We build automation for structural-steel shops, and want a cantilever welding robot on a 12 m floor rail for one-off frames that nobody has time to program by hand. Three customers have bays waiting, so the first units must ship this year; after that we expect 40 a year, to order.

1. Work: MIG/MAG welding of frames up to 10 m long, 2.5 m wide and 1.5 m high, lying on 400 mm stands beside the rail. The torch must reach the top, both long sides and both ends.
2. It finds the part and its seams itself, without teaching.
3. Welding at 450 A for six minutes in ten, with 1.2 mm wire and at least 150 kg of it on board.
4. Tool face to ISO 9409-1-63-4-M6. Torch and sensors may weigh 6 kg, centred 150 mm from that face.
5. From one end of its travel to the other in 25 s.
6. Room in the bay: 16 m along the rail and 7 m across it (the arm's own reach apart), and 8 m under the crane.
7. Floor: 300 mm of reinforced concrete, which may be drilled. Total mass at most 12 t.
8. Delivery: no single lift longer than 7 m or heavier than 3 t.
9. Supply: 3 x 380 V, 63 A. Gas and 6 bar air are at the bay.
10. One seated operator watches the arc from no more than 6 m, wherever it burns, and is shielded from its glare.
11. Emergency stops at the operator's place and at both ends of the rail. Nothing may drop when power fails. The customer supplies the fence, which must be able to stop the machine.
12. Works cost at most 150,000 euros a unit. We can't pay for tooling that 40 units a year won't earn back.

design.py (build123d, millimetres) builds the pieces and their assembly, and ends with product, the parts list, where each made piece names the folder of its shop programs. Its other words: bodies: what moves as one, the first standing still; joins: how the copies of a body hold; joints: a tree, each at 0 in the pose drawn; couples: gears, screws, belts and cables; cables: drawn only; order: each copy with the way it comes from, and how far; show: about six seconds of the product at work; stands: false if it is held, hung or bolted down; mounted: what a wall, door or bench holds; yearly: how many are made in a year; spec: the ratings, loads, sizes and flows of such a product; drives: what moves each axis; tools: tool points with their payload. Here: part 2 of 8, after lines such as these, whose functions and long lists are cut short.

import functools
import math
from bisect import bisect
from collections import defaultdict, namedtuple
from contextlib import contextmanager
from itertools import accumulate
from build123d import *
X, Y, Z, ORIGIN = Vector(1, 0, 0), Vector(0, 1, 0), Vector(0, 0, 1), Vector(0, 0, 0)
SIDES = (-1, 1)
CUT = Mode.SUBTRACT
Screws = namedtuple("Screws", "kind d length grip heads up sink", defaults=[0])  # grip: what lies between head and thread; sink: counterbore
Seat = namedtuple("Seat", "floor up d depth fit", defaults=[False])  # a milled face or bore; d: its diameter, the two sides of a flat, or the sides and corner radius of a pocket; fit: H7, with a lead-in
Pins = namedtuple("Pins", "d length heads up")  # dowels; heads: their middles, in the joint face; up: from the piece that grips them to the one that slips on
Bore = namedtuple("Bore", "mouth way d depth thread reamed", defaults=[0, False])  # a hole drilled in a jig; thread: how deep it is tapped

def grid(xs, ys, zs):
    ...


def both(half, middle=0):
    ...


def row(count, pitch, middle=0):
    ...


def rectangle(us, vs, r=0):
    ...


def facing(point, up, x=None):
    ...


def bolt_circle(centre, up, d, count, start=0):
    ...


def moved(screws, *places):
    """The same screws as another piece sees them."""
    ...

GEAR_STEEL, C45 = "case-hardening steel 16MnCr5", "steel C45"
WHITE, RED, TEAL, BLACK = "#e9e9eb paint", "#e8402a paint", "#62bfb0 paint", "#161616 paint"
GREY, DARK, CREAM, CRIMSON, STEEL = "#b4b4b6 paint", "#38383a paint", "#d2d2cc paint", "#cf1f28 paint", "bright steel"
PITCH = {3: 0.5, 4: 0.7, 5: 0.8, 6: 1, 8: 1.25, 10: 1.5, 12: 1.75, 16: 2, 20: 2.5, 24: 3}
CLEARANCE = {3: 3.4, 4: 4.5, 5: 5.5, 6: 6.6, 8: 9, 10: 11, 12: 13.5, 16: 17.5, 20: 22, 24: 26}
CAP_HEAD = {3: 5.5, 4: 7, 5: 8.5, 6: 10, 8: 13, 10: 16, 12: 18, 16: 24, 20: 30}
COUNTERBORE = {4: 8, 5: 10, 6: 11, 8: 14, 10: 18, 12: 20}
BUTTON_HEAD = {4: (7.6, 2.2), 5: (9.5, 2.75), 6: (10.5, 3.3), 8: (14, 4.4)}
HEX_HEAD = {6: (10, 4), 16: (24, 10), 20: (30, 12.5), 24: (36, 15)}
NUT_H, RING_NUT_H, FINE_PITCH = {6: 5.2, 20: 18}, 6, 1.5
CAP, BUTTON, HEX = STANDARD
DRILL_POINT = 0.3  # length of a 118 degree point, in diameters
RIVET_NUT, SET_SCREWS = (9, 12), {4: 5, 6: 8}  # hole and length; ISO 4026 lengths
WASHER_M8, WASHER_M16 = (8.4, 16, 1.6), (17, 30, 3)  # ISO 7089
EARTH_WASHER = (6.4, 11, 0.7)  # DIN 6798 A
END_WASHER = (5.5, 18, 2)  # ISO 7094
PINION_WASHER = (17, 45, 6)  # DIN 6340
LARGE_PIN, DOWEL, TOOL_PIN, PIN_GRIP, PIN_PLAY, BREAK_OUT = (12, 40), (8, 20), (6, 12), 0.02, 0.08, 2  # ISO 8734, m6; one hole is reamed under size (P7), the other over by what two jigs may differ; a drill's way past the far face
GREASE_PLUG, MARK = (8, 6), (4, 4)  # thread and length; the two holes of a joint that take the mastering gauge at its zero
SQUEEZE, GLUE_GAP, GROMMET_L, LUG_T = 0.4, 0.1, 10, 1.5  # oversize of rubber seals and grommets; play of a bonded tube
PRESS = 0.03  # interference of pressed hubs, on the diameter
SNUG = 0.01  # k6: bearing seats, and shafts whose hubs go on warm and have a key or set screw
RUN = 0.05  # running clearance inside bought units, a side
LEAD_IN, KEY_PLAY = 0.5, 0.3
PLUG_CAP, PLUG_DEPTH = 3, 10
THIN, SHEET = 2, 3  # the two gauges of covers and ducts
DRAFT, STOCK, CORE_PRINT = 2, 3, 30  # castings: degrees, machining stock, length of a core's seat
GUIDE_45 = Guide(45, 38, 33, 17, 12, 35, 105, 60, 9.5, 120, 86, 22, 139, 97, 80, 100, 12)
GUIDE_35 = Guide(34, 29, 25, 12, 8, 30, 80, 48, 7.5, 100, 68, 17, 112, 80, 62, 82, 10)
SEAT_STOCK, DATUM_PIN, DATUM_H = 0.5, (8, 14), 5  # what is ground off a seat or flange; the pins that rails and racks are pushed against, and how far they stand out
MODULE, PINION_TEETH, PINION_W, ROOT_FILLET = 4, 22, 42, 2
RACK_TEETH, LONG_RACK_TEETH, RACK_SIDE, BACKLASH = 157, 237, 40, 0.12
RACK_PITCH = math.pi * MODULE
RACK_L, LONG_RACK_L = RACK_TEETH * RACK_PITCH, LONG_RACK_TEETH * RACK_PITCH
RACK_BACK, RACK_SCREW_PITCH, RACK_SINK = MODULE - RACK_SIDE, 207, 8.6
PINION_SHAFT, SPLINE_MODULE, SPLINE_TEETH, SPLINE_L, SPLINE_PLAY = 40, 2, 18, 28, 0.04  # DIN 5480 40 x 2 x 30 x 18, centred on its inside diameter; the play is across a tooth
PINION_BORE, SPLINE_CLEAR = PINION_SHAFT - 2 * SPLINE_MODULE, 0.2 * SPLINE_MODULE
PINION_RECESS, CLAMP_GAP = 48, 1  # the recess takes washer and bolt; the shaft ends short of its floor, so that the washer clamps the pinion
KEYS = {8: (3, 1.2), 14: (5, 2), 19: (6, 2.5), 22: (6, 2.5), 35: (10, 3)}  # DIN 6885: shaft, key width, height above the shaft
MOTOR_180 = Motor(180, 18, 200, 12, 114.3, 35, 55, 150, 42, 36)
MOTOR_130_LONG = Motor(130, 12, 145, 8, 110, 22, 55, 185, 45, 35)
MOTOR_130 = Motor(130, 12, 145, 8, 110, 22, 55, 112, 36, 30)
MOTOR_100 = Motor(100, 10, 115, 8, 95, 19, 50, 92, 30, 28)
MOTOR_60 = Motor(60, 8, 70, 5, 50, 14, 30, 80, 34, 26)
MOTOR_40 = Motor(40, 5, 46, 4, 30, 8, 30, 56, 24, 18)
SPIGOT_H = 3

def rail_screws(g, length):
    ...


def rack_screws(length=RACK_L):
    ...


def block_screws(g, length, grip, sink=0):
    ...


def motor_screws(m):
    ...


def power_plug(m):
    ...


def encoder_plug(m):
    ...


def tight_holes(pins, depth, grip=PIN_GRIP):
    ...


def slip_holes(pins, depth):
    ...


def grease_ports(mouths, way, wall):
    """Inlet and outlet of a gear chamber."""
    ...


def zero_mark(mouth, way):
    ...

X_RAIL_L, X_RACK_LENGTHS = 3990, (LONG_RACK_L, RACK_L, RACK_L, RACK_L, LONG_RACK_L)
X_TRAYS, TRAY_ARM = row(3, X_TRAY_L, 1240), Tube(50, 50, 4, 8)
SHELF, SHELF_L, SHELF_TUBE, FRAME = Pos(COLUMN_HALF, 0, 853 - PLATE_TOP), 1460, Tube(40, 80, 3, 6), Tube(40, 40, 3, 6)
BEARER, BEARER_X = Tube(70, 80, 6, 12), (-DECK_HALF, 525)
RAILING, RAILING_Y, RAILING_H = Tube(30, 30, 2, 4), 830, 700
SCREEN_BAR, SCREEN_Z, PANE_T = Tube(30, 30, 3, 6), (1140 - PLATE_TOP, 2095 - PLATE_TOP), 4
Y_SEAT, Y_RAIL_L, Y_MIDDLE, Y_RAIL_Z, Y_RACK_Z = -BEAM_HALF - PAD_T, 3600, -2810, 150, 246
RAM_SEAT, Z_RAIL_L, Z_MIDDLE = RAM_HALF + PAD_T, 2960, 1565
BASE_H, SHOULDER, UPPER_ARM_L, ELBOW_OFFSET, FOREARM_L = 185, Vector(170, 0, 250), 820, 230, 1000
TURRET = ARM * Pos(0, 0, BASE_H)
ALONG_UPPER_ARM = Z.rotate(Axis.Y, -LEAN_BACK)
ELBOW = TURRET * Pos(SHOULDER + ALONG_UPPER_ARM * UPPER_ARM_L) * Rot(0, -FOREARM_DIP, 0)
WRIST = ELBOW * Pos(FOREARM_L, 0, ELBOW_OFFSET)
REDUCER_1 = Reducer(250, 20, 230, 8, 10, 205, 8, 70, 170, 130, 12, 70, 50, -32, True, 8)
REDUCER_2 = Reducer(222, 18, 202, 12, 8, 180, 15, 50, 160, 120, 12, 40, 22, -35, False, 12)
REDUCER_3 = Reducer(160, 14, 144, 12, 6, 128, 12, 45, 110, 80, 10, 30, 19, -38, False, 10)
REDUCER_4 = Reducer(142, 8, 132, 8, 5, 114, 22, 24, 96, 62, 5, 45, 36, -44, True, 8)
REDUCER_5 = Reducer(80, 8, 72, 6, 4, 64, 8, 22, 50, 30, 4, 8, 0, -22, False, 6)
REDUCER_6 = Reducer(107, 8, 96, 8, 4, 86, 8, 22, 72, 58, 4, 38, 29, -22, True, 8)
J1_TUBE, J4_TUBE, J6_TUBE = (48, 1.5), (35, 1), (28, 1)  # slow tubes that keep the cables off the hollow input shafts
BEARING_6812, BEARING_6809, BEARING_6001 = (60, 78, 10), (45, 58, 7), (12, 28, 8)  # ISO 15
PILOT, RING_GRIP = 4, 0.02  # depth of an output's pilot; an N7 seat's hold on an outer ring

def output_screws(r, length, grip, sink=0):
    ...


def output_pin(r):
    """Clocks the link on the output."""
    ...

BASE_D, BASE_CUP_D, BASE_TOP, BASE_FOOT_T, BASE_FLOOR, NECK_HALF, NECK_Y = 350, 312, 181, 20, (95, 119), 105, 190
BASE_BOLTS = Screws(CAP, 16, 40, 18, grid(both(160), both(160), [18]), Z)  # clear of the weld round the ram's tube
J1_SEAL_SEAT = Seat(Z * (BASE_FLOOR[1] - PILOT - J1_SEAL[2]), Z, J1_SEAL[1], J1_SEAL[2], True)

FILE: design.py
BASE_SEATS = [
    Seat((0, -5, 0), -Z, (370, 420), STOCK), Seat((0, 0, BASE_FLOOR[0] + 2), -Z, 160, 2),
    Seat((0, 0, BASE_FLOOR[1] - PILOT), Z, REDUCER_1.out_d, PILOT, True), J1_SEAL_SEAT, Seat((0, 0, BASE_FLOOR[0]), Z, J1_TUBE[0] + 1, 20), *[Seat(head, Z, 30, 2) for head in BASE_BOLTS.heads],
    *[Seat((0, NECK_Y + 12, 84 - side), Z * side, (240, 24), 90) for side in SIDES]]
BOX, BOX_HALF, BOX_DEPTH, BOX_BACK_T = facing((0, NECK_Y, 92), Y), (165, 82), 85, 10
BOX_PORT = Vector(0, 37, BOX_BACK_T)  # the harness's way into the base
BOX_BACK_SCREWS = Screws(CAP, 6, 20, BOX_BACK_T, grid(both(80), both(50), [BOX_BACK_T]), Z)
BOX_SCREWS = [Screws(BUTTON, 4, 10, THIN, grid([side * BOX_HALF[0]], both(50), [BOX_BACK_T / 2]), X * side) for side in SIDES]
BOX_SOCKETS, SOCKET_HOLE = grid(row(4, 74), [-25], [BOX_DEPTH]) + grid((37, 111), [42], [BOX_DEPTH]), 40
BOARD, BOARD_AT, STANDOFF_H = (150, 84, 1.6), Vector(0, -36, BOX_BACK_T), 10
BOARD_HOLE, BOARD_PLUG, RELEASE_PLUG = 3.2, Vector(50, 0, 12), Vector(-58, 32, 12)
CELL_AT, CELL_HOLE, CELL_HOLE_D = Vector(-6, -27, 0), Vector(23.24, -6, 0), 2.64  # the AA cell's holder, and one of its two fixing holes from its middle
BOARD_SCREWS = Screws(CAP, 3, 6, BOARD[2], grid(both(BOARD[0] / 2 - 5), both(BOARD[1] / 2 - 5), [BOARD[2]]), Z)
STANDOFF_STUDS = Screws(CAP, 3, 6, 0, [BOARD_AT + Vector(head.X, head.Y, 0) for head in BOARD_SCREWS.heads], Z)

# ---- Turret: origin on J1, on its underside
TURRET_D, TURRET_Z, EAR_X, EAR_Y = 336, (-6, 50), -60, 172
SHOULDER_D, SHOULDER_Y, MOTOR_WELL_D = 240, (-8, 80), 198
SHOULDER_WEB = [(34, 20), (140, 20), (262, 184), (170, 250), (56, 250)]
TURRET_JACKS = grid(both(30, EAR_X), both(140), [0])
J1_MODULE, J1_TEETH, J1_GEAR_Z = 2, (30, 96), (12, 32)
J1_HUB, J1_GEAR_SHRINK = (44, 16), 0.06  # how much under its shaft's nominal size the heated centre gear is ground
J1_MOTOR = facing((-J1_MODULE * sum(J1_TEETH) / 2, 0, 67), -Z, -X)
J1_TUBE_Z = (-100, 66)
J1_GEAR_W = J1_GEAR_Z[1] - J1_GEAR_Z[0]
J1_PINION_PLAY = 0.02  # its bore is ground over size: it slides on by hand, over the key, and its set screw holds it
J1_SET_SCREW = -Z * ((J1_GEAR_W + J1_HUB[1]) / 2)
J2 = facing(SHOULDER - Y * 5, -Y, ALONG_UPPER_ARM)
J2_MOTOR = facing(SHOULDER + Y * 40, -Y, -X) * Rot(0, 0, 30)
J2_SEAL, J3_SEAL, J4_SEAL = (40, 62, 7), (30, 47, 7), (35, 47, 7)  # DIN 3760
POST_PLATE, CAMERA_POST_Z, CAMERA = (92, 46, 8), (4, 385), (370, 72, 100)
CAMERA_POST_SCREWS = Screws(CAP, 8, 20, POST_PLATE[2], grid(both(31, EAR_X), [EAR_Y + POST_PLATE[2]], [24]), Y)
CAMERA_AT = Vector(EAR_X, EAR_Y + POST_PLATE[2] + SCREEN_BAR.w / 2, CAMERA_POST_Z[1] + POST_PLATE[2])
CAMERA_SCREWS = Screws(CAP, 8, 20, POST_PLATE[2], grid(both(31), [0], [-POST_PLATE[2]]), -Z)
HOLDER_STUD = Screws(CAP, 8, 12, 0, [Vector(EAR_X, -EAR_Y, 24)], -Y)
J1_PORTS = grease_ports(grid([12], both(88), [TURRET_Z[1]]), -Z, 16)
J2_PORTS = grease_ports([(J2_MOTOR * Pos(0, y, 0)).position for y in both(78)], -Y, 28)
TURRET_HOLES = [*J1_PORTS, *J2_PORTS, zero_mark((TURRET_D / 2, 0, 12), -X), zero_mark(SHOULDER + Vector(SHOULDER_D / 2, 6, 0), -X)]
TURRET_SEATS = [
    Seat((-15, 0, 0), -Z, (390, 370), 9), Seat((0, 0, 36), -Z, REDUCER_1.body, 36, True), Seat((0, 0, 57), -Z, J1_TUBE[0] + 2 * GLUE_GAP, 21),
    Seat(J1_MOTOR.position, Z, 210, 6), Seat(J1_MOTOR.position - Z * 6, Z, MOTOR_130.spigot, 6, True), Seat(J1_MOTOR.position - Z * 58, Z, 70, 52),
    Seat(J2.position, -Y, 246, STOCK), Seat(J2.position + Y * 17, -Y, REDUCER_2.body, 17, True), Seat(J2.position + Y * 30, -Y, J2_SEAL[1], 13, True), Seat(J2.position + Y * 41, -Y, 52, 11),
    Seat(J2_MOTOR.position, Y, 186, 2), Seat(J2_MOTOR.position - Y * 6, Y, MOTOR_130.spigot, 6, True),
    *[Seat((EAR_X, side * EAR_Y, 24), Y * side, (116, 70), STOCK) for side in SIDES]]

# ---- Upper arm: origin on J2, on the reducer's output face; x to J3, z outward
UPPER_ARM = TURRET * J2 * Pos(0, 0, REDUCER_2.length)
ARM_INNER, ARM_PARTING, POCKET_FLOOR, J3_FACE = 20, 36, 36, 15
UPPER_ARM_PLAN = [(0, -120, 120), (170, -74, 117), (300, -36, 112), (430, -24, 107), (560, -34, 101), (690, -66, 95), (UPPER_ARM_L, -90, 90)]  # x, y0, y1; both ends are half rounds
UPPER_ARM_LAYERS, UPPER_ARM_CROWN = [(ARM_INNER, 0.6), (ARM_PARTING, 0), (130, 12)], [(-125, 72), (430, 121), (915, 94)]  # z, inset; x, z
UPPER_ARM_ROOM = [(x, y0, y1, ARM_INNER + 8, z1, 4, 55) for x, y0, y1, z1 in ((222, -42, 104, 105), (320, -21, 101, 111), (430, -14, 97, 113), (560, -23, 91, 111), (704, -48, 85, 103))]
SHOULDER_POCKET = [(-98, -94, 90), (45, -88, 20), (208, -10, 14), (195, 90, 14), (-98, 98, 90)]
ELBOW_POCKET = [(722, 18, 12), (780, -60, 15), (888, -64, 60), (888, 66, 60), (716, 76, 12)]
HUBS = [(0, 236, 0, REDUCER_2), (UPPER_ARM_L, 176, J3_FACE, REDUCER_3)]  # x, the skirt over the reducer's screws, its output face
CORE_HOLES, CORE_HOLE_D = [Vector(285, 38, 0), Vector(645, 26, 0)], 58  # also the harness's way
UPPER_ARM_JACKS = grid((145, 175), (5, 65), [0]) + [Vector(732, 58, 0)]
J2_OUTPUT_SCREWS = moved(output_screws(REDUCER_2, 55, POCKET_FLOOR), Pos(0, 0, -REDUCER_2.length))
J3_OUTPUT = Pos(UPPER_ARM_L, 0, J3_FACE - REDUCER_3.length)
J3_OUTPUT_SCREWS = moved(output_screws(REDUCER_3, 35, POCKET_FLOOR - J3_FACE), J3_OUTPUT)
UPPER_ARM_SEATS = [seat for x, d, z, r in HUBS for seat in (Seat((x, 0, z - PILOT), -Z, r.od - 12, STOCK), Seat((x, 0, z), -Z, r.out_d, PILOT, True), Seat((x, 0, POCKET_FLOOR), Z, r.out_pcd + 2 * r.out_screw, 2))]
UPPER_ARM_SEATS += [Seat((-130.2, 0, ARM_INNER - 1), Z, (24, 80), 50)]  # takes off the gate
UPPER_ARM_PINS = [moved(output_pin(r), Pos(x, 0, z - r.length)) for x, d, z, r in HUBS]
UPPER_ARM_HOLES = [*(hole for pin in UPPER_ARM_PINS for hole in slip_holes(pin, DOWEL[1] / 2)), zero_mark((0, -117, -20), Y), zero_mark((UPPER_ARM_L, 87.5, -6), -Y)]

# ---- Elbow: origin on J3; x along the forearm
ELBOW_D, ELBOW_HALF, ELBOW_WALL, HUB_FLOOR = 180, 38, 9, 28  # HUB_FLOOR: of the wells for the J3 reducer and motor, as cast
WEB_SLOPES, WEB_REAR, WEB_TOP, WEB_THROAT = (46, 14), 152, 200, 36  # of its front and rear edge; the rear edge sweeps up into the barrel
ELBOW_EDGE, WEB_BLEND, BOX_BLEND, LOBE_EDGE = 11, 14, 10, 18
WEB_ROOM = [(62, 94, 8), (112, 0, 10), (262, 155, 10), (262, 200, 6), (178, 200, 6), (164, 119, 36)]
WEB_DISH, DISH_DEPTH = [(72, 92, 8), (114, 18, 10), (222, 130, 8), (170, 124, 30)], 3
J4_BOX_X, J4_BOX_Y, J4_BOX_Z, J4_BOX_R = (158, 274), -125, (150, 288), 26  # the side box, whose lid opens on the drive tube
J4_REAR_X, J4_BOSS_D, LOBE_D = 135, 146, 128  # the barrel, and the lobe round the pinion
J4_ROOM_X, J4_ROOM_R = (172, 272), 40  # between the barrel's bulkheads; the side box's inner corners leave metal for the lid's screws
J4_GEAR_BORE, J4_GEAR_SHRINK, J4_TUBE_END = 43, 0.07, -198
J3 = facing(-Y * 25, -Y)
J3_MOTOR, J3_WELL_D = facing(Y * 22, -Y) * Rot(0, 0, 30), 146
J4_MODULE, J4_TEETH, J4_GEAR_W, J4_COVER_T = 1.5, (66, 74), 14, 6
J4_MOTOR = facing((172, J4_MODULE * sum(J4_TEETH) / 2, ELBOW_OFFSET), -X)
J4_HUB, J4_PINION_PLAY, SHAFT_SHOULDER = (28, 12), 0.03, (17, 4.5)  # the pinion slides on by hand, over the key, up to the motor shaft's shoulder
J4_PINION_FACE = SHAFT_SHOULDER[1] + J4_HUB[1] + J4_GEAR_W  # proud of the shaft's end, so that the washer clamps it
J4_PINION_SCREW = Screws(BUTTON, 5, 12, J4_PINION_FACE + END_WASHER[2] - MOTOR_60.reach, [Z * (J4_PINION_FACE + END_WASHER[2])], Z)
J4 = facing((310, 0, ELBOW_OFFSET), X)
J4_REAR, J4_TUBE_Z, J4_TUBE_BORE = Vector(J4_REAR_X, 0, ELBOW_OFFSET), (-168, -146, -24), 37  # the drive tube's end, shoulder and mouth
J4_TUBE_SCREW = Vector(REDUCER_4.in_d / 2 + 5, 0, -31)
J4_COVER_SCREWS = Screws(CAP, 5, 16, J4_COVER_T, [head for y, z in ((-62, 22), (142, 45)) for head in grid([J4_REAR_X - J4_COVER_T], [y], both(z, ELBOW_OFFSET))], -X)
WEB_PORT, LID_PORT, BLANK_D, LID_INSET = Vector(190, ELBOW_HALF, 122), Vector(196, J4_BOX_Y - SHEET, 190), 36, 5  # the core's second print, and a sight hole; both are plugged
LID_SCREWS = Screws(BUTTON, 4, 12, SHEET, grid(both(41, sum(J4_BOX_X) / 2), [J4_BOX_Y - SHEET], both(52, sum(J4_BOX_Z) / 2)), -Y)
FEEDER_X, FEEDER_Y, FEEDER_Z, FEEDER_BRACKET_T = (-265, 15), (-122, 85), both(92, ELBOW_OFFSET + 12), 8
FEEDER_FOOT = FEEDER_Z[1] + FEEDER_BRACKET_T
FEEDER_BRACKET_SCREWS = Screws(CAP, 6, 25, J4_COVER_T + FEEDER_BRACKET_T, grid([J4_REAR_X - J4_COVER_T - FEEDER_BRACKET_T], both(36), both(55, ELBOW_OFFSET)), -X)
FEEDER_SCREWS = Screws(CAP, 6, 20, FEEDER_BRACKET_T, grid((-180, -20), both(30), [FEEDER_FOOT]), Z)
FEEDER_DOOR_SCREWS = Screws(BUTTON, 4, 12, 6, grid([-140], [FEEDER_Y[1] + 6], (188, 206)), Y)
J3_PORTS = grease_ports([(J3_MOTOR * Pos(0, y, 0)).position for y in both(57)], -Y, 33)
J4_PORTS = grease_ports(grid([J4_REAR_X - J4_COVER_T], [J4_MOTOR.position.Y], both(40, ELBOW_OFFSET)), X, 14)
ELBOW_HOUSING_HOLES = [*J3_PORTS, zero_mark((-ELBOW_D / 2, -15, 0), X), zero_mark(J4.position + Vector(-10, 0, J4_BOSS_D / 2), -Z)]
PULLER_HOLES = [Bore(spot, -Z, 6, J4_GEAR_W + 3 * BREAK_OUT, J4_GEAR_W + BREAK_OUT) for spot in grid([0], both(34), [J4_GEAR_W / 2])]  # draw the J4 gears off their shafts
ELBOW_SEATS = [
    Seat(J3.position, -Y, REDUCER_3.od + 2, ELBOW_HALF + J3.position.Y), Seat(J3.position + Y * 14, -Y, REDUCER_3.body, 14, True), Seat(J3.position + Y * 27, -Y, J3_SEAL[1], 13, True), Seat(J3.position + Y * 43, -Y, 40, 16),
    Seat((sum(J4_BOX_X) / 2, J4_BOX_Y, sum(J4_BOX_Z) / 2), -Y, (120, 140), STOCK),
    Seat(J3_MOTOR.position, Y, J3_WELL_D, ELBOW_HALF - J3_MOTOR.position.Y), Seat(J3_MOTOR.position - Y * 6, Y, MOTOR_100.spigot, 6, True), Seat(J4_MOTOR.position + Vector(12, -30.5, 0), Y, (24, 156), 94),
    Seat(WEB_PORT - Y * 16, Y, BLANK_D, 16),
    Seat(J4.position, X, J4_BOSS_D + 6, 6), Seat(J4.position - X * 23, X, REDUCER_4.body, 23, True), Seat(J4.position - X * 50, X, 61, 27),
    Seat(J4_REAR, -X, J4_BOSS_D + 24, 6), Seat(J4_REAR + Y * 95, -X, LOBE_D + 42, 6), Seat(J4_REAR + X * 22, -X, 118, 22), Seat(J4_MOTOR.position - X * 15, -X, 106, 22),
    Seat(J4_REAR + X * 29, -X, BEARING_6809[1] - RING_GRIP, BEARING_6809[2], True), Seat(J4_REAR + X * 52, -X, 54, 23), Seat(J4_MOTOR.position + X, -X, MOTOR_60.spigot, 16, True)]

# ---- Forearm: tube on the J4 reducer; fork with its origin on J5
HUB_D, HUB_SKIRT, HUB_T, TUBE_FLANGE_T, TUBE_D, TUBE_BORE, TUBE_END_T = 160, 8, 14, 10, (124, 108), 92, 12
FORK_REAR = -510
TUBE_START = REDUCER_4.length + HUB_T
TUBE_END = FOREARM_L + FORK_REAR - J4.position.X
FORK_ON_TUBE = (ELBOW * J4).inverse() * WRIST
J4_OUTPUT_SCREWS = output_screws(REDUCER_4, 20, HUB_T)
TUBE_SCREWS = Screws(CAP, 6, 20, TUBE_FLANGE_T, bolt_circle((0, 0, TUBE_START + TUBE_FLANGE_T), Z, 142, 6, 30), Z)
FORK_SCREWS = Screws(CAP, 6, 25, TUBE_END_T, bolt_circle((FORK_REAR - TUBE_END_T, 0, 0), X, 72, 6), -X)
FORK_PINS = Pins(*DOWEL, bolt_circle(X * FORK_REAR, X, 72, 2, 30), -X)
FOREARM_HUB_HOLES, FOREARM_TUBE_HOLES = [zero_mark((0, HUB_D / 2, 14), -Y)], slip_holes(moved(FORK_PINS, FORK_ON_TUBE), TUBE_END_T)
FORK_ROWS = [(-410, -82, 46), (-300, -83, 42), (-200, -76, 34), (-100, -63, 41), (0, -54, 54)]  # x, z0, z1; both ends are half rounds
FORK_NECK = [(FORK_REAR - 6, -54, 54, -54, 54, 2, 0), (-485, -53, 60, -55, 55, 2.3, 0), (-450, -48, 72, -58, 58, 3, 0), (-400, -42, 78, -60, 60, 3.5, 0)]
FORK_HALF, FORK_GAP, FORK_ROOT, BELT_FLOOR, FORK_RIM, FORK_BORE = 66, 41, -258, 51, 10, 46
MOTOR_WINDOW = rectangle((-417, -273), (-56, 28), 10)
FORK_JACKS = [Vector(x, -FORK_HALF, z) for x, z in ((-60, -22), (-150, -12), (-212, -52), (-385, -64))]  # hold it on the mill
COVER_ROWS, COVER_ROOM = [(FORK_HALF - 2, 0), (76, 0.6), (81, 2), (85, 5), (87, 9)], [(FORK_HALF - CORE_PRINT, 8), (FORK_HALF - 2, 7), (83, 10)]  # y, inset
SPOT_FACE, COVER_SEAT_Y = 10, 85.5  # under the heads of the covers' screws
COVER_WEBS = Vector(0, 0, -6), Vector(-1.5, 0, 4)  # second rounds tie the two rear bosses to the wall
COVER_SCREWS = {side: Screws(BUTTON, 5, 30, COVER_SEAT_Y - FORK_HALF, [Vector(x, side * COVER_SEAT_Y, z) for x, z in ((-80, -5), (-200, -12), (-345, -67), (-428, 30))], Y * side) for side in SIDES}
BELT_SLOPE, BELT_CENTRES, PULLEY_TEETH, BELT_PITCH, BELT_W, PULLEY_Y = 3.5, {-1: 300, 1: 390}, 30, 3, 9, (68, 81)  # HTD 3M; J5 on -y, J6 on +y
BELT_WAY = (-X).rotate(Axis.Y, -BELT_SLOPE)
PULLEY_W = PULLEY_Y[1] - PULLEY_Y[0]
PULLEY_OD = PULLEY_TEETH * BELT_PITCH / math.pi - 0.76
MOTOR_PLATE, MOTOR_PLATE_AT = (190, 50, 5), sum(BELT_CENTRES.values()) / 2
MOTOR_PLATES = {side: facing(BELT_WAY * MOTOR_PLATE_AT + Y * side * BELT_FLOOR, Y * side, BELT_WAY * side) for side in SIDES}
ON_MOTOR_PLATE = Pos(BELT_CENTRES[1] - MOTOR_PLATE_AT, 0, 0) * Rot(0, 0, 180)
MOTOR_PLATE_SCREWS = Screws(CAP, 5, 16, MOTOR_PLATE[2], grid(both(85), both(14), [MOTOR_PLATE[2]]), Z)
J5 = facing(-Y * (BELT_FLOOR + REDUCER_5.flange), Y)
J5_SCREWS = Screws(CAP, 4, 16, REDUCER_5.flange, bolt_circle(J5.position, Y, REDUCER_5.pcd, REDUCER_5.count, 30), -Y)
FORK_SEATS = [
    *[Seat((-205, side * FORK_HALF, -15), Y * side, (550, 150), STOCK) for side in SIDES],
    *[seat for side, d in zip(SIDES, (REDUCER_5.body, BEARING_6812[1] - RING_GRIP)) for seat in (
        Seat(Y * side * BELT_FLOOR, Y * side, 84, 2), Seat(Y * side * (FORK_GAP - 2), Y * side, d, BELT_FLOOR - FORK_GAP + 2, True),
        *[Seat((MOTOR_PLATES[side] * Pos(x, 0, 0)).position, Y * side, 66, 2) for x in both(78)])],
    *[Seat((FORK_REAR - 12, -side, 0), Y * side, (24, 140), 70) for side in SIDES]]
FOREARM_FORK_HOLES = [Bore(X * FORK_REAR, X, FORK_BORE, 98), Bore(Vector(FORK_ROOT + 3, 0, 13), -X, 36, 21), *tight_holes(FORK_PINS, DOWEL[1] / 2), zero_mark((0, 47, 55), -Z)]  # the first two for harness and torch cable
COVER_SEATS = {side: [Seat((-205, side * FORK_HALF, -15), -Y * side, (550, 150), 2), *[Seat(head, Y * side, SPOT_FACE, COVER_ROWS[-1][0] - COVER_SEAT_Y) for head in COVER_SCREWS[side].heads]] for side in SIDES}

# ---- Wrist: origin on J5, z along J6; the torch cable runs through its middle
WRIST_D, WRIST_HALF, COLLAR_D, COLLAR_Z, TRUNNION_SPIGOT, TRUNNION_Y = 92, 38, 118, (98, 133), 40, (33, 61)
WRIST_FLOOR, WRIST_BORE, BOOT_Z, CROSS_BEARING_Y, J6_TUBE_END = 31, 54, (-36, -21), 38, 4
J6 = Pos(0, 0, 115)
J5_OUTPUT_SCREWS = moved(output_screws(REDUCER_5, 12, 6), J5)
ACROSS_WRIST = facing(ORIGIN, Y, Z)
TRUNNION_SCREWS = Screws(CAP, 4, 30, TRUNNION_Y[1] - WRIST_HALF, bolt_circle((0, 0, TRUNNION_Y[1]), Z, 50, 4, 45), Z)
Bevel = namedtuple("Bevel", "teeth bore hub toe back screw")  # the last three from the cone's apex
BEVEL_MODULE, BEVEL_PINION, BEVEL_WHEEL = 1.25, Bevel(25, 8, 18, 19, 35, 30.5), Bevel(40, 33, 43, 12.5, 29, 24)
SPINDLE_D, SPINDLE_BORE, SPINDLE_NECK, SPINDLE_BEARING_Z, SPINDLE_PLAY = 50, 29, 40, 40, 0.03  # its bearing slides into the housing, on retaining compound
SPINDLE_SCREW = Vector(SPINDLE_D / 2, 0, 99)
WRIST_SEATS = [
    Seat(Y * WRIST_HALF, Y, 98, STOCK), Seat(-Y * WRIST_FLOOR, Y, TRUNNION_SPIGOT, WRIST_HALF + WRIST_FLOOR, True),
    Seat(-Y * WRIST_HALF, -Y, 98, STOCK), Seat(-Y * (WRIST_HALF - 1), -Y, REDUCER_5.out_d, 1, True),
    Seat(Z * COLLAR_Z[1], Z, COLLAR_D + 6, 6), Seat(J6.position, Z, REDUCER_6.od + 2, 18), Seat(J6.position - Z * 9, Z, REDUCER_6.body, 9, True),
    Seat(Z * (SPINDLE_BEARING_Z + 10), Z, BEARING_6809[1] + 3, 56), Seat(Z * SPINDLE_BEARING_Z, Z, BEARING_6809[1] + SPINDLE_PLAY, 10, True)]
WRIST_HOUSING_HOLES = [Bore(-Z * (WRIST_D / 2 + 1), Z, WRIST_BORE, WRIST_D / 2 + SPINDLE_BEARING_Z + 2), zero_mark((-45.5, 31, 0), X), zero_mark((COLLAR_D / 2, 0, 106), -X)]
FLANGE_D, FLANGE_H, TOOL_PCD, TOOL_PILOT, TOOL_PILOT_H = 104, 18, 63, 40, 6  # its face is ISO 9409-1-63-4-M6
TOOL = J6 * Pos(0, 0, REDUCER_6.length + FLANGE_H)
J6_OUTPUT_SCREWS = moved(output_screws(REDUCER_6, 16, 10, FLANGE_H - 10), Pos(0, 0, -REDUCER_6.length - FLANGE_H))
TORCH_SCREWS, TORCH_PIN = Screws(CAP, 6, 16, 7, bolt_circle((0, 0, 7), Z, TOOL_PCD, 4, 45), Z), Pins(*TOOL_PIN, [X * (TOOL_PCD / 2)], Z)
TOOL_FLANGE_HOLES = [*tight_holes(TORCH_PIN, TOOL_PIN[1] / 2, grip=0), zero_mark((FLANGE_D / 2, 0, -12), -X)]  # the standard's pin hole is H7
TORCH_Z, NECK_D, NECK_BEND, NECK_TIP = (80, 160, 200, 445), 22, 50, 140  # ends of mount, body, nut and straight neck
SENSOR_AT, SENSOR, SENSOR_PLATE_Y = Pos(165, -8, 132) * Rot(0, -20, 0), (72, 150, 95), (-34, -28)
SENSOR_PLATE = [(36, 20), (36, 70), (92, 126, 8), (118, 126, 6), (130, 80, 10), (110, 40, 15), (110, -20, 10), (215, -20, 8), (215, -50, 8), (80, -50, 15), (80, 20, 10)]
SENSOR_PLATE_SCREWS = [Screws(CAP, 5, 16, 6, grid(xs, SENSOR_PLATE_Y[:1], zs), -Y) for xs, zs in (([46], (33, 57)), ([107], (92, 114)), ((180, 202), [-35]))]


# ======== Features ========
PLANES = {"x": lambda at: Plane.YZ.offset(at), "y": lambda at: Plane.XZ.offset(-at), "z": lambda at: Plane.XY.offset(at)}
WAYS = {"x": X, "y": Y, "z": Z}
STANDING = (Align.CENTER, Align.CENTER, Align.MIN)


def block(xs, ys, zs, mode=Mode.ADD):
    with Locations((min(xs), min(ys), min(zs))):
        Box(*(max(span) - min(span) for span in (xs, ys, zs)), align=Align.MIN, mode=mode)


def rod(starts, way, d, length, mode=Mode.ADD):
    with Locations(*[facing(start, way) for start in (starts if isinstance(starts, list) else [starts])]):
        Cylinder(d / 2, length, align=STANDING, mode=mode)


def bore(starts, way, d, length):
    rod(starts, way, d, length, CUT)


def outline(plane, corners):
    """A sketch through corners (u, v) or (u, v, radius)."""
    with BuildSketch(plane) as sketch:
        Polygon(*[c[:2] for c in corners], align=None)
        for c in corners:
            if len(c) > 2 and c[2]:
                fillet(sketch.vertices().sort_by_distance((c[0], c[1], 0))[0], c[2])
    return sketch.sketch


def slab(axis, span, corners, mode=Mode.ADD):
    """An outline in the other two coordinates, extruded over span along the axis."""
    extrude(outline(PLANES[axis](min(span)), corners), amount=max(span) - min(span), dir=WAYS[axis], mode=mode)


def beside(path, t, closed=False):
    """The corners of the path that runs t to the left of this one."""
    points, out = [Vector(*p[:2]) for p in path], []
    for k, p in enumerate(points):
        legs = [leg.normalized() for leg, there in ((p - points[k - 1], closed or k > 0), (points[(k + 1) % len(points)] - p, closed or k < len(points) - 1)) if there]
        a, b = Z.cross(legs[0]), Z.cross(legs[-1])
        out.append(tuple(p + (a + b) * (t / (1 + a.dot(b))))[:2])
    return out


def turns_left(a, b, c):
    return (b[0] - a[0]) * (c[1] - b[1]) > (b[1] - a[1]) * (c[0] - b[0])


def folded(axis, span, path, t, r=None):
    """Sheet of thickness t to the left of the path, bent at each corner with the inside radius r."""
    r = r or t
    left = [turns_left(*path[k - 1:k + 2]) for k in range(1, len(path) - 1)]
    near, far = [0, *(r + t * side for side in left), 0], [0, *(r + t * (not side) for side in left), 0]
    slab(axis, span, [(*p, radius) for p, radius in zip(path, near)] + [(*p, radius) for p, radius in zip(beside(path, t), far)][::-1])

def drafted(axis, span, corners, mode=Mode.ADD, angle=DRAFT):
    """A convex outline, counter-clockwise, that narrows by the draft from span[0] to span[1]."""
    lean = abs(span[1] - span[0]) * math.tan(math.radians(angle))
    small = [(*p, max(c[2] - lean, 1) if len(c) > 2 and c[2] else 0) for p, c in zip(beside(corners, lean, True), corners)]
    loft([outline(PLANES[axis](span[0]), corners).face(), outline(PLANES[axis](span[1]), small).face()], ruled=True, mode=mode)


def boss(start, way, d, length, mode=Mode.ADD):
    """A cast round that narrows by the draft."""
    with Locations(facing(start, way)):
        Cone(d / 2, d / 2 - length * math.tan(math.radians(DRAFT)), length, align=STANDING, mode=mode)


def turned(profile, mode=Mode.ADD):
    """A profile of (diameter, z) revolved about z."""
    revolve(outline(Plane.XZ, [(p[0] / 2, *p[1:]) for p in profile]), Axis.Z, mode=mode)


def box_section(size, span):
    """Cold-formed hollow section (EN 10219) along x."""
    slab("x", span, rectangle(both(size.w / 2), both(size.h / 2), size.r))
    slab("x", span, rectangle(both(size.w / 2 - size.wall), both(size.h / 2 - size.wall), size.r - size.wall), CUT)


def round_tube(size, span):
    """Drawn tube (diameter, wall) along x, its ends deburred."""
    rod(X * span[0], X, size[0], span[1] - span[0])
    bore(X * span[0], X, size[0] - 2 * size[1], span[1] - span[0])


def for_rivet_nuts(*sets, wall):
    for s in sets:
        bore([head - s.up * s.grip for head in s.heads], -s.up, RIVET_NUT[0], wall)


def through(*sets):
    """Clearance holes, with their counterbores."""
    for s in sets:
        bore(list(s.heads), -s.up, CLEARANCE[s.d], s.grip)
        if s.sink:
            bore(list(s.heads), s.up, COUNTERBORE[s.d], s.sink)


def thread_depth(s):
    return math.ceil(s.length - s.grip + 2 * PITCH[s.d])


def drilled(mouths, way, d, depth):
    bore(list(mouths), way, d, depth)
    with Locations(*[facing(mouth + way * depth, way) for mouth in mouths]):
        Cone(d / 2, 0, DRILL_POINT * d, align=STANDING, mode=CUT)


def jig_drilled(holes):
    for hole in holes:
        drilled([hole.mouth], hole.way, tap_drill(hole.d) if hole.thread else hole.d, hole.depth)
        if hole.thread:
            bore(hole.mouth, hole.way, hole.d, hole.thread)


def tap_drill(d):
    return round(d - PITCH[d] + 0.01, 1)


def tapped(*sets, wall=None):
    """Threads at their major diameter: through a wall, or blind with the tap drill's run-out and point."""
    for s in sets:
        mouths, core = [head - s.up * s.grip for head in s.heads], tap_drill(s.d)
        bore(mouths, -s.up, s.d, wall or thread_depth(s))
        if not wall:
            drilled(mouths, -s.up, core, thread_depth(s) + math.ceil(2 * PITCH[s.d]))


def threads(*sets, wall=None):
    return [{"male": False, "d": s.d, "pitch": PITCH[s.d], "from": head - s.up * s.grip, "to": head - s.up * (s.grip + (wall or thread_depth(s)))} for s in sets for head in s.heads]


def stud(d, length, male=True):
    return [{"male": male, "d": d, "pitch": PITCH.get(d, FINE_PITCH), "from": ORIGIN, "to": -Z * length}]


def hub_thread(z, way, inner, outer):
    return [{"male": False, "d": 4, "pitch": PITCH[4], "from": Z * z + way * (outer / 2), "to": Z * z + way * (inner / 2)}]


def machined(seats):
    for seat in seats:
        with Locations(facing(seat.floor, seat.up)):
            if isinstance(seat.d, tuple):
                Box(*seat.d, seat.depth, align=STANDING, mode=CUT)
            else:
                Cylinder(seat.d / 2, seat.depth, align=STANDING, mode=CUT)
        if seat.fit:
            with Locations(facing(Vector(seat.floor) + seat.up * (seat.depth - LEAD_IN), seat.up)):
                Cone(seat.d / 2, seat.d / 2 + LEAD_IN, LEAD_IN, align=STANDING, mode=CUT)


def pocketed(seats):
    for seat in seats:
        with BuildSketch(facing(seat.floor, seat.up)) as pocket:
            RectangleRounded(*seat.d)
        extrude(pocket.sketch, amount=seat.depth, mode=CUT)


def key(d, span):
    block((0, d / 2 + KEYS[d][1]), both(KEYS[d][0] / 2 - 0.01), span)


def keyway(d, span):
    block((0, d / 2 + KEYS[d][1] + KEY_PLAY), both(KEYS[d][0] / 2), span, CUT)


def spline_corners(tip, play=0):
    angle, pitch_d, root = math.radians(30), SPLINE_MODULE * SPLINE_TEETH, PINION_BORE - SPLINE_CLEAR
    thick = math.pi * SPLINE_MODULE / 2 + (PINION_SHAFT - pitch_d - 1.1 * SPLINE_MODULE) * math.tan(angle) - play
    involute = lambda d: math.tan(a := math.acos(pitch_d * math.cos(angle) / d)) - a
    half = lambda d: math.degrees(thick / pitch_d + involute(pitch_d) - involute(d))
    return [tuple((X * (d / 2)).rotate(Axis.Z, 360 * k / SPLINE_TEETH + side * half(d)))[:2] for k in range(SPLINE_TEETH) for side in SIDES for d in (root, tip)[::-side]]


def spur_teeth(module, teeth, span):
    """An involute wheel of 20 degrees with a tooth on +x."""
    pitch_r = module * teeth / 2
    base, root, tip = pitch_r * math.cos(math.radians(20)), pitch_r - 1.25 * module, pitch_r + module
    involute = lambda r: math.tan(a := math.acos(min(base / r, 1))) - a
    half = lambda r: (math.pi * module / 2 - BACKLASH) / (2 * pitch_r) + involute(pitch_r) - involute(r)
    spot = lambda r, k, side: Vector(r, 0, span[0]).rotate(Axis.Z, 360 * k / teeth + side * math.degrees(half(r)))
    low, edges = max(base, root), []
    for k in range(teeth):
        edges += [Edge.make_three_point_arc(*(spot(r, k, side) for r in (low, (low + tip) / 2, tip))) for side in SIDES]
        edges += [Edge.make_line(spot(tip, k, -1), spot(tip, k, 1)), Edge.make_line(spot(root, k, 1), spot(root, k + 1, -1))]
        edges += [Edge.make_line(spot(root, k, side), spot(low, k, side)) for side in SIDES if low > root]
    extrude(Face(Wire(edges)), amount=span[1] - span[0], dir=Z)


def section(x, y0, y1, z0, z1, n, mid, slope, side):
    """The outline across X at x: y0 to y1 wide at height mid, z0 to z1 high. n: 2 an ellipse, 3 full, 6 nearly square; (above, below) if they differ. Both halves lean in from mid by slope, the draft."""
    y, half, edges = (y0 + y1) / 2, (y1 - y0) / 2, []
    for high, power in zip((z1 - mid, z0 - mid), n if isinstance(n, tuple) else (n, n)):
        if abs(high) < 1e-6:
            edges.append(Edge.make_line((x, y1, mid), (x, y0, mid)))
            continue
        lean = min(slope * abs(high), 0.6 * half)
        turns = [k * math.pi / 400 for k in range(401)]
        rise = [abs(math.sin(t)) ** (2 / power) if 0 < k < 400 else 0 for k, t in enumerate(turns)]
        fine = [Vector(x, y + (half - lean * r) * math.copysign(abs(math.cos(t)) ** (2 / power), math.cos(t)), mid + high * r) for t, r in zip(turns, rise)]
        run = [0, *accumulate((b - a).length for a, b in zip(fine, fine[1:]))]
        spots = [(bisect(run, s := run[-1] * k / 12) - 1, s) for k in range(1, 12)]
        points = [fine[0], *(fine[i] + (fine[i + 1] - fine[i]) * ((s - run[i]) / (run[i + 1] - run[i])) for i, s in spots), fine[-1]]
        ways = [Vector(0, -lean, way * high).normalized() * (run[-1] / 12) for way in (1, -1)]
        edges.append(Edge.make_spline(points, ways, parameters=list(range(13)), scale=False))
    return Wire([edges[side < 0], Edge.make_line((x, y0, mid), (x, y1, mid))] if side else edges)


def rounded(s, depth, how):
    """Rows that close the end s over depth: a "dome", a barrel about "y" or "z" (which narrows at its tip, for draft), or "flat" with an edge of that radius."""
    x, y0, y1, z0, z1, n, mid = s
    y, out = (y0 + y1) / 2, []
    for f in (0.12, 0.2, 0.3, 0.4, 0.5, 0.6, 0.7, 0.8, 0.87, 0.93, 0.97, 0.99, 1):
        fy, fz = {"dome": (f, f), "y": (1, f), "z": (f, 1 - (1 - f) ** 4 * 1.3), "flat": (1, 1)}[how]
        edge = abs(depth) * (1 - f) * (how == "flat")
        out.append((x + depth * (1 - math.sqrt(1 - f * f)), y + (y0 - y) * fy + edge, y + (y1 - y) * fy - edge, mid + (z0 - mid) * fz + edge, mid + (z1 - mid) * fz - edge, n, mid))
    return out


def even(rows):
    """Rows at even steps, on curves that pass through the given ones and never overshoot them: a loft through uneven sections bulges."""
    flat = [(*r[:5], *(r[5] if isinstance(r[5], tuple) else (r[5], r[5])), r[6]) for r in rows]
    steps = [math.hypot(b[0] - a[0], max(abs(v - u) for u, v in zip(a[1:5], b[1:5]))) for a, b in zip(flat, flat[1:])]
    rates = [[(v - u) / h for u, v in zip(a, b)] for a, b, h in zip(flat, flat[1:], steps)]
    slopes = [rates[0], *([2 * p * q / (p + q) if p * q > 0 else 0 for p, q in zip(a, b)] for a, b in zip(rates, rates[1:])), rates[-1]]
    out, count = [], min(max(round(sum(steps) / 15), 20), 40)
    for i in range(count):
        s, k = i * sum(steps) / (count - 1), 0
        while k < len(steps) - 1 and s > steps[k]:
            s, k = s - steps[k], k + 1
        t, h = s / steps[k], steps[k]
        r = [(1 + 2 * t) * (1 - t) ** 2 * a + t * (1 - t) ** 2 * h * p + t * t * (3 - 2 * t) * b + t * t * (t - 1) * h * q for a, b, p, q in zip(flat[k], flat[k + 1], slopes[k], slopes[k + 1])]
        out.append((*r[:5], (r[5], r[6]), r[7]))
    return out


def laid(rows, wall, start, end, past):
    rows = [(*r[:5], r[5] if len(r) > 5 else 2.5, r[6] if len(r) > 6 else (r[3] + r[4]) / 2) for r in rows]
    if wall:
        slope = lambda k, i: (rows[min(k + 1, len(rows) - 1)][i] - rows[max(k - 1, 0)][i]) / (rows[min(k + 1, len(rows) - 1)][0] - rows[max(k - 1, 0)][0])
        rows = [(r[0], *(r[i] + wall * math.hypot(1, slope(k, i)) * (1 if i % 2 else -1) for i in range(1, 5)), *r[5:]) for k, r in enumerate(rows)]
    for way, how in ((1, start), (-1, end)):
        first, rest = (rows[0], rows[1:]) if way > 0 else (rows[-1], rows[-2::-1])
        first = (first[0] + way * (wall if how else -past * bool(wall)), *first[1:])
        rows = ((rounded(first, way * max(how[0] - wall, 1), how[1]) if how else [first]) + rest)[::way]
    return even(rows)


def body(rows, wall=0.0, start=None, end=None, side=0, past=1.0, draft=1.5, at=Plane.XY):
    """A smooth solid along X through rows (x, y0, y1, z0, z1, n, mid); n and mid may be left off; mid = z0 (a flat bottom) is for solid bodies with square or dome ends only.
    start, end: (depth, "dome", "y", "z" or "flat") closes that end inside the first or last x, round or with an edge radius, and the next row lies further in than depth; None cuts it square and leaves it open.
    With wall: the room inside, which runs past an open end. side: 1 or -1 gives only what lies above or below mid; a room then reaches 1 past it, so that a half shell is the one less the other. at: where X, Y and Z lie."""
    rows = [(*r[:6], r[6] - side * bool(wall)) for r in laid(rows, wall, start, end, past)]
    near = [(rows[max(k - 1, 0)], rows[min(k + 1, len(rows) - 1)]) for k in range(len(rows))]
    steep = [min(math.hypot(1, max(abs(b[1] - a[1]), abs(b[2] - a[2])) / (b[0] - a[0])), 4) for a, b in near]
    return Solid.make_loft([at * section(*r, math.tan(math.radians(draft)) * s, side) for r, s in zip(rows, steep)])


# ======== The list of pieces ========
PIECES = {}


def listed(entry):
    def note(make):
        folder = make.__name__.removeprefix("make_")
        PIECES[folder.replace("_", " ").capitalize()] = entry if "bought" in entry else {"folder": folder, **entry}
        return functools.cache(make)
    return note


def made(material, finish, **more):
    return listed({"material": material, "finish": finish, **more})


def bought(name, material, finish, grams, tapped_holes=None, **more):
    return listed({"bought": name, "material": material, "finish": finish, "grams": grams, **({"threads": tapped_holes} if tapped_holes else {}), **more})


# ======== Screws ========
def shank(d, length):
    turned([(0, 0), (d, 0), (d, 0.1 * d - length), (0.8 * d, -length), (0, -length)])


def hexagon(across, span, mode=Mode.ADD):
    slab("z", span, [tuple(p)[:2] for p in bolt_circle(ORIGIN, Z, across / math.cos(math.pi / 6), 6)], mode)


@functools.cache
def make_cap_screw(d, length):
    with BuildPart() as screw:
        shank(d, length)
        rod(ORIGIN, Z, CAP_HEAD[d], d)
        hexagon(0.8 * d, (0.45 * d, d), CUT)
    return screw.part


@functools.cache
def make_button_screw(d, length):
    across, high = BUTTON_HEAD[d]
    with BuildPart() as screw:
        shank(d, length)
        turned([(0, 0), (across, 0), (across, 0.25 * high), (0.8 * d, high), (0, high)])
        hexagon(0.6 * d, (0.35 * high, high), CUT)
    return screw.part


@functools.cache
def make_hexagon_bolt(d, length):
    with BuildPart() as bolt:
        shank(d, length)
        hexagon(HEX_HEAD[d][0], (0, HEX_HEAD[d][1]))
    return bolt.part


def hexagon_nut(d):
    hexagon(HEX_HEAD[d][0], (0, NUT_H[d]))
    bore(ORIGIN, Z, d, NUT_H[d])


@listed({"bought": "ISO4032 M20"})
def make_joint_nut():
    with BuildPart() as nut:
        hexagon_nut(20)
    return nut.part


@listed({"bought": "ISO4032 M6"})
def make_anchor_nut():
    with BuildPart() as nut:
        hexagon_nut(6)
    return nut.part


@bought("blind rivet nut M6, thin head", "steel", "zinc steel", 3, stud(6, RIVET_NUT[1], False))
def make_rivet_nut():
    with BuildPart() as nut:
        turned(rectangle((6, RIVET_NUT[0] + PRESS), (-RIVET_NUT[1], 0)))  # without the bulge that setting raises
    return nut.part


@listed({"bought": "ISO7089 M8"})
def make_cam_washer():
    with BuildPart() as washer:
        turned(rectangle(WASHER_M8[:2], (0, WASHER_M8[2])))
    return washer.part


@listed({"bought": "ISO7089 M16"})
def make_foot_washer():
    with BuildPart() as washer:
        turned(rectangle(WASHER_M16[:2], (0, WASHER_M16[2])))
    return washer.part


@bought("extra large washer ISO 7094, 5.5 x 18 x 2", "steel", "zinc steel", 3.6)
def make_end_washer():
    with BuildPart() as washer:
        turned(rectangle(END_WASHER[:2], (0, END_WASHER[2])))
    return washer.part


@bought("heavy washer DIN 6340, 17 x 45 x 6, hardened and tempered", "steel", "blackened steel", 64)
def make_pinion_washer():
    with BuildPart() as washer:
        turned(rectangle(PINION_WASHER[:2], (0, PINION_WASHER[2])))
    return washer.part


@functools.cache
def make_set_screw(d, length):
    with BuildPart() as screw:
        shank(d, length)
        hexagon(d / 2, (-0.4 * length, 0), CUT)
    return screw.part


@bought("ring lug M6 for 16 mm2, tinned", "copper", "nickel", 6)
def make_earth_lug():
    with BuildPart() as lug:
        turned(rectangle((CLEARANCE[6], 14), (-LUG_T, 0)))
        block((6, 22), both(4), (-LUG_T, 6.5))
    return lug.part


@bought("serrated lock washer DIN 6798 A 6.4", "spring steel", "zinc steel", 0.4)
def make_earth_washer():
    with BuildPart() as washer:
        turned(rectangle(EARTH_WASHER[:2], (0, EARTH_WASHER[2])))  # pressed flat, without its teeth
    return washer.part


@bought("grease port plug M8, hexagon socket, with thread sealant", "steel", "zinc steel", 2, stud(*GREASE_PLUG))
def make_grease_plug():
    with BuildPart() as plug:
        shank(*GREASE_PLUG)
        hexagon(GREASE_PLUG[0] / 2, (-GREASE_PLUG[1] / 2, 0), CUT)
    return plug.part


def dowel_pin(d, length):
    turned([(0, 0), (d - 1, 0), (d + SNUG, 1), (d + SNUG, length - 1), (d - 1, length), (0, length)])


@bought("dowel pin ISO 8734, 12 m6 x 40, hardened", "bearing steel", "ground steel", 35)
def make_locating_pin():
    with BuildPart() as pin:
        dowel_pin(*LARGE_PIN)
    return pin.part


@bought("dowel pin ISO 8734, 6 m6 x 12, hardened", "bearing steel", "ground steel", 3)
def make_tool_pin():
    with BuildPart() as pin:
        dowel_pin(*TOOL_PIN)
    return pin.part


@bought("dowel pin ISO 8734, 8 m6 x 14, hardened", "bearing steel", "ground steel", 5)
def make_datum_pin():
    with BuildPart() as pin:
        dowel_pin(*DATUM_PIN)
    return pin.part


# ======== Grommets ========
def grommet(d):
    turned([(d - 6, -GROMMET_L), (d + SQUEEZE, -GROMMET_L), (d + SQUEEZE, 0), (d + 10, 0), (d + 10, 3), (d - 6, 3, 2)])


@bought("cable grommet, push-in, for a 22 hole", "rubber", "light grey plastic", 3)
def make_grommet_22():
    with BuildPart() as ring:
        grommet(22)
    return ring.part


@bought("cable grommet, push-in, for a 60 hole", "rubber", "light grey plastic", 10)
def make_grommet_60():
    with BuildPart() as ring:
        grommet(60)
    return ring.part


@bought("cable grommet, push-in, for a 100 hole", "rubber", "light grey plastic", 17)
def make_grommet_100():
    with BuildPart() as ring:
        grommet(100)
    return ring.part


@bought("cable grommet, push-in, for a 190 hole", "rubber", "light grey plastic", 33)
def make_grommet_190():
    with BuildPart() as ring:
        grommet(190)
    return ring.part


# ======== Tube plugs ========
def tube_plug(size):
    """Its ribs, drawn as one skirt, grip the tube's bore."""
    w, h = size.w / 2 - size.wall, size.h / 2 - size.wall
    slab("x", (0, PLUG_CAP), rectangle(both(size.w / 2), both(size.h / 2), size.r))
    slab("x", (-PLUG_DEPTH, 0), rectangle(both(w + PRESS), both(h + PRESS), size.r - size.wall + 1))
    slab("x", (-PLUG_DEPTH, 0), rectangle(both(w - PLUG_CAP), both(h - PLUG_CAP), 1), CUT)


@bought("ribbed end plug for tube 50 x 50 x 4", "HDPE", "white plastic", 12)
def make_tray_arm_plug():
    with BuildPart() as plug:
        tube_plug(TRAY_ARM)
    return plug.part


@bought("ribbed end plug for tube 80 x 40 x 3", "HDPE", "white plastic", 15)
def make_shelf_plug():
    with BuildPart() as plug:
        tube_plug(SHELF_TUBE)
    return plug.part


@bought("ribbed end plug for tube 80 x 70 x 6", "HDPE", "white plastic", 24)
def make_bearer_plug():
    with BuildPart() as plug:
        tube_plug(BEARER)
    return plug.part


@bought("ribbed end plug for tube 40 x 40 x 3", "HDPE", "white plastic", 8)
def make_frame_plug():
    with BuildPart() as plug:
        tube_plug(FRAME)
    return plug.part


@bought("ribbed end plug for tube 30 x 30 x 2", "HDPE", "light grey plastic", 5)
def make_railing_plug():
    with BuildPart() as plug:
        tube_plug(RAILING)
    return plug.part


@bought("ribbed end plug for tube 30 x 30 x 3", "HDPE", "white plastic", 5)
def make_screen_plug():
    with BuildPart() as plug:
        tube_plug(SCREEN_BAR)
    return plug.part


# ======== Guides, racks and pinions ========
def rail_section(g, play=0):
    w, n = g.w / 2 + play, g.waist / 2 + play
    half = [(w, 0), (w, 0.45 * g.h), (n, 0.58 * g.h), (n, 0.68 * g.h), (w, 0.8 * g.h), (w, g.h + play)]
    return half + [(-y, z) for y, z in half[::-1]]


def guide_rail(g, length):
    slab("x", both(length / 2), rail_section(g))
    through(rail_screws(g, length))


def guide_block(g):
    block(both(g.steel / 2), both(g.body / 2), (g.gap, g.top))
    block(both(g.steel / 2), both(g.block_w / 2), (g.top - g.flange, g.top))
    block(both(g.length / 2), both(g.body / 2 - 1), (g.gap, g.top - 2))  # end caps with scrapers
    rod((g.length / 2, 0, g.top - 9), X, 8, 10)  # grease nipple
    slab("x", both(g.length / 2), rail_section(g, RUN), CUT)
    tapped(block_screws(g, 0, 0), wall=g.flange)


@bought("profile rail 45, 3990 long", "bearing steel", "ground steel", 41500)
def make_x_rail():
    with BuildPart() as rail:
        guide_rail(GUIDE_45, X_RAIL_L)
    return rail.part


@bought("profile rail 35, 3600 long", "bearing steel", "ground steel", 22700)
def make_y_rail():
    with BuildPart() as rail:
        guide_rail(GUIDE_35, Y_RAIL_L)
    return rail.part


@bought("profile rail 35, 2960 long", "bearing steel", "ground steel", 18600)
def make_z_rail():
    with BuildPart() as rail:
        guide_rail(GUIDE_35, Z_RAIL_L)
    return rail.part


@bought("profile rail carriage 45, flanged, recirculating balls, 77 kN", "bearing steel", "ground steel", 2800, threads(block_screws(GUIDE_45, 0, 0), wall=GUIDE_45.flange))
def make_guide_block_45():
    with BuildPart() as carriage:
        guide_block(GUIDE_45)
    return carriage.part


@bought("profile rail carriage 35, flanged, recirculating balls, 49.5 kN", "bearing steel", "ground steel", 1560, threads(block_screws(GUIDE_35, 0, 0), wall=GUIDE_35.flange))
def make_guide_block_35():
    with BuildPart() as carriage:
        guide_block(GUIDE_35)
    return carriage.part


def toothed_bar(length):
    slope, half = math.tan(math.radians(20)), RACK_PITCH / 4 - BACKLASH / 2
    tooth = [(side * (half - y * slope), y) for side in SIDES for y in (-1.25 * MODULE, MODULE)[::-side]]
    teeth = [((k + 0.5) * RACK_PITCH + x, y) for k in range(round(length / RACK_PITCH)) for x, y in tooth]
    slab("z", (0, RACK_SIDE), [(0, RACK_BACK), (0, -1.25 * MODULE), *teeth, (length, -1.25 * MODULE), (length, RACK_BACK)])
    through(rack_screws(length))


@bought(f"gear rack module 4, 40 x 40, {RACK_TEETH} teeth, hardened and ground, quality 6, ends cut for butting", C45, "ground steel", 21800)
def make_rack():
    with BuildPart() as rack:
        toothed_bar(RACK_L)
    return rack.part


@bought(f"gear rack module 4, 40 x 40, {LONG_RACK_TEETH} teeth, hardened and ground, quality 6, ends cut for butting", C45, "ground steel", 33000)
def make_long_rack():
    with BuildPart() as rack:
        toothed_bar(LONG_RACK_L)
    return rack.part


@made(GEAR_STEEL, STEEL)
def make_slide_pinion():
    with BuildPart() as pinion:
        spur_teeth(MODULE, PINION_TEETH, (0, PINION_W))
        fillet(pinion.edges().filter_by(Axis.Z).group_by(SortBy.DISTANCE)[0], ROOT_FILLET)
        bore(Z * SPLINE_L, Z, PINION_RECESS, PINION_W - SPLINE_L)
        hub_bore(PINION_BORE, (0, SPLINE_L))
        slab("z", (0, SPLINE_L), spline_corners(PINION_SHAFT), CUT)
    return pinion.part


def hub_bore(d, span):
    """An H7 bore with a lead-in at each end."""
    turned([(0, span[0]), (d + 2 * LEAD_IN, span[0]), (d, span[0] + LEAD_IN), (d, span[1] - LEAD_IN), (d + 2 * LEAD_IN, span[1]), (0, span[1])], CUT)


# ======== Servo motors ========
def motor_outline(m):
    """The frame, with its corners fluted for the flange screws."""
    a, b = m.side / 2, m.pcd / math.sqrt(8) - CAP_HEAD[m.screw] / 2 - 1
    return [tuple(Vector(*p).rotate(Axis.Z, 90 * k))[:2] for k in range(4) for p in ((a, b), (b + 2, b), (b, b + 2), (b, a))]


def motor_stator(m):
    slab("z", (-m.flange, 0), rectangle(both(m.side / 2), both(m.side / 2), 0.06 * m.side))
    slab("z", (-m.stator, -m.flange), motor_outline(m))
    rod(ORIGIN, Z, m.spigot - RUN, SPIGOT_H)
    rod((m.side / 2, 0, power_plug(m).Z), X, 0.24 * m.side, power_plug(m).X - m.side / 2)  # keyed power and brake socket
    bore((0, 0, -m.stator), Z, m.shaft + SNUG + 2 * RUN, m.stator + SPIGOT_H)
    bore((0, 0, m.flange - m.stator), Z, m.side / 2 + 1, m.stator - 2 * m.flange)
    through(motor_screws(m))


def motor_rotor(m):
    rod((0, 0, -m.stator - m.brake - 6), Z, m.shaft + SNUG, m.stator + m.brake + 6 + m.reach)
    rod((0, 0, m.flange - m.stator + RUN), Z, m.side / 2, m.stator - 2 * m.flange - 2 * RUN)  # magnets
    rod((0, 0, -m.stator - m.brake / 2 - 2), Z, 0.6 * m.side, 4)  # brake disc
    key(m.shaft, (0.4 * m.reach, m.reach - 1))


def motor_brake(m):
    slab("z", (-m.stator - m.brake, -m.stator), motor_outline(m))
    bore((0, 0, -m.stator), -Z, m.shaft + 1, m.brake)
    bore((0, 0, -m.stator - m.brake / 2 - 2.3), Z, 0.6 * m.side + 2, 4.6)


def motor_encoder(m):
    front, back = -m.stator - m.brake, -m.stator - m.brake - m.encoder
    turned([(0, back), (0.74 * m.side, back, 0.06 * m.side), (0.78 * m.side, front), (m.shaft + 1, front), (m.shaft + 1, front - 7), (0, front - 7)])
    rod((0.3 * m.side, 0, encoder_plug(m).Z), X, 0.16 * m.side, encoder_plug(m).X - 0.3 * m.side)  # keyed encoder socket


SERVO_5500 = "AC servo motor 5.5 kW 3000 rpm, 17.5 N m, 180 flange, with 24 V brake and absolute encoder"


@bought(SERVO_5500, "steel", DARK, 12600)
def make_servo_5500_stator():
    with BuildPart() as stator:
        motor_stator(MOTOR_180)
    return stator.part


@bought(SERVO_5500, "steel", STEEL, 4620)
def make_servo_5500_rotor():
    with BuildPart() as rotor:
        motor_rotor(MOTOR_180)
    return rotor.part


@bought(SERVO_5500, "steel", BLACK, 2940)
def make_servo_5500_brake():
    with BuildPart() as brake:
        motor_brake(MOTOR_180)
    return brake.part


@bought(SERVO_5500, "aluminium", DARK, 840)
def make_servo_5500_encoder():
    with BuildPart() as encoder:
        motor_encoder(MOTOR_180)
    return encoder.part


SERVO_3000 = "AC servo motor 3 kW 2000 rpm, 14.3 N m, 130 flange, with 24 V brake and absolute encoder"


@bought(SERVO_3000, "steel", DARK, 8400)
def make_servo_3000_stator():
    with BuildPart() as stator:
        motor_stator(MOTOR_130_LONG)
    return stator.part


@bought(SERVO_3000, "steel", STEEL, 3080)
def make_servo_3000_rotor():
    with BuildPart() as rotor:
        motor_rotor(MOTOR_130_LONG)
    return rotor.part


@bought(SERVO_3000, "steel", BLACK, 1960)
def make_servo_3000_brake():
    with BuildPart() as brake:
        motor_brake(MOTOR_130_LONG)
    return brake.part


@bought(SERVO_3000, "aluminium", DARK, 560)
def make_servo_3000_encoder():
    with BuildPart() as encoder:
        motor_encoder(MOTOR_130_LONG)
    return encoder.part


SERVO_2000 = "AC servo motor 2 kW 2000 to 4000 rpm, 9.55 N m, 130 flange, with shaft seal, 24 V brake and absolute encoder"


@bought(SERVO_2000, "steel", DARK, 4800)
def make_servo_2000_stator():
    with BuildPart() as stator:
        motor_stator(MOTOR_130)
    return stator.part


@bought(SERVO_2000, "steel", STEEL, 1760)
def make_servo_2000_rotor():
    with BuildPart() as rotor:
        motor_rotor(MOTOR_130)
    return rotor.part


@bought(SERVO_2000, "steel", BLACK, 1120)
def make_servo_2000_brake():
    with BuildPart() as brake:
        motor_brake(MOTOR_130)
    return brake.part


@bought(SERVO_2000, "aluminium", DARK, 320)
def make_servo_2000_encoder():
    with BuildPart() as encoder:
        motor_encoder(MOTOR_130)
    return encoder.part


SERVO_1000 = "AC servo motor 1 kW 3000 to 6000 rpm, 3.2 N m, 100 flange, with 24 V brake and absolute encoder"


@bought(SERVO_1000, "steel", DARK, 2640)
def make_servo_1000_stator():
    with BuildPart() as stator:
        motor_stator(MOTOR_100)
    return stator.part


@bought(SERVO_1000, "steel", STEEL, 968)
def make_servo_1000_rotor():
    with BuildPart() as rotor:
        motor_rotor(MOTOR_100)
    return rotor.part


@bought(SERVO_1000, "steel", BLACK, 616)
def make_servo_1000_brake():
    with BuildPart() as brake:
        motor_brake(MOTOR_100)
    return brake.part


@bought(SERVO_1000, "aluminium", DARK, 176)
def make_servo_1000_encoder():
    with BuildPart() as encoder:
        motor_encoder(MOTOR_100)
    return encoder.part


SERVO_400 = "AC servo motor 400 W 3000 rpm, 1.27 N m, 60 flange, with 24 V brake and absolute encoder"


@bought(SERVO_400, "steel", DARK, 960)
def make_servo_400_stator():
    with BuildPart() as stator:
        motor_stator(MOTOR_60)
        bore(-Z * MOTOR_60.flange, Z, SHAFT_SHOULDER[0] + 2 * RUN, MOTOR_60.flange + SPIGOT_H)
    return stator.part


@bought(SERVO_400, "steel", STEEL, 352, threads(J4_PINION_SCREW))
def make_servo_400_rotor():
    with BuildPart() as rotor:
        motor_rotor(MOTOR_60)
        rod(Z * SHAFT_SHOULDER[1], -Z, SHAFT_SHOULDER[0], 2 * MOTOR_60.flange)
        tapped(J4_PINION_SCREW)  # centre hole DIN 332 D
    return rotor.part


@bought(SERVO_400, "steel", BLACK, 224)
def make_servo_400_brake():
    with BuildPart() as brake:
        motor_brake(MOTOR_60)
    return brake.part


@bought(SERVO_400, "aluminium", DARK, 64)
def make_servo_400_encoder():
    with BuildPart() as encoder:
        motor_encoder(MOTOR_60)
    return encoder.part


SERVO_150 = "AC servo motor 150 W 3000 to 6000 rpm, 0.48 N m, 40 flange, with 24 V brake and absolute encoder"


@bought(SERVO_150, "steel", DARK, 480)
def make_servo_150_stator():
    with BuildPart() as stator:
        motor_stator(MOTOR_40)
    return stator.part
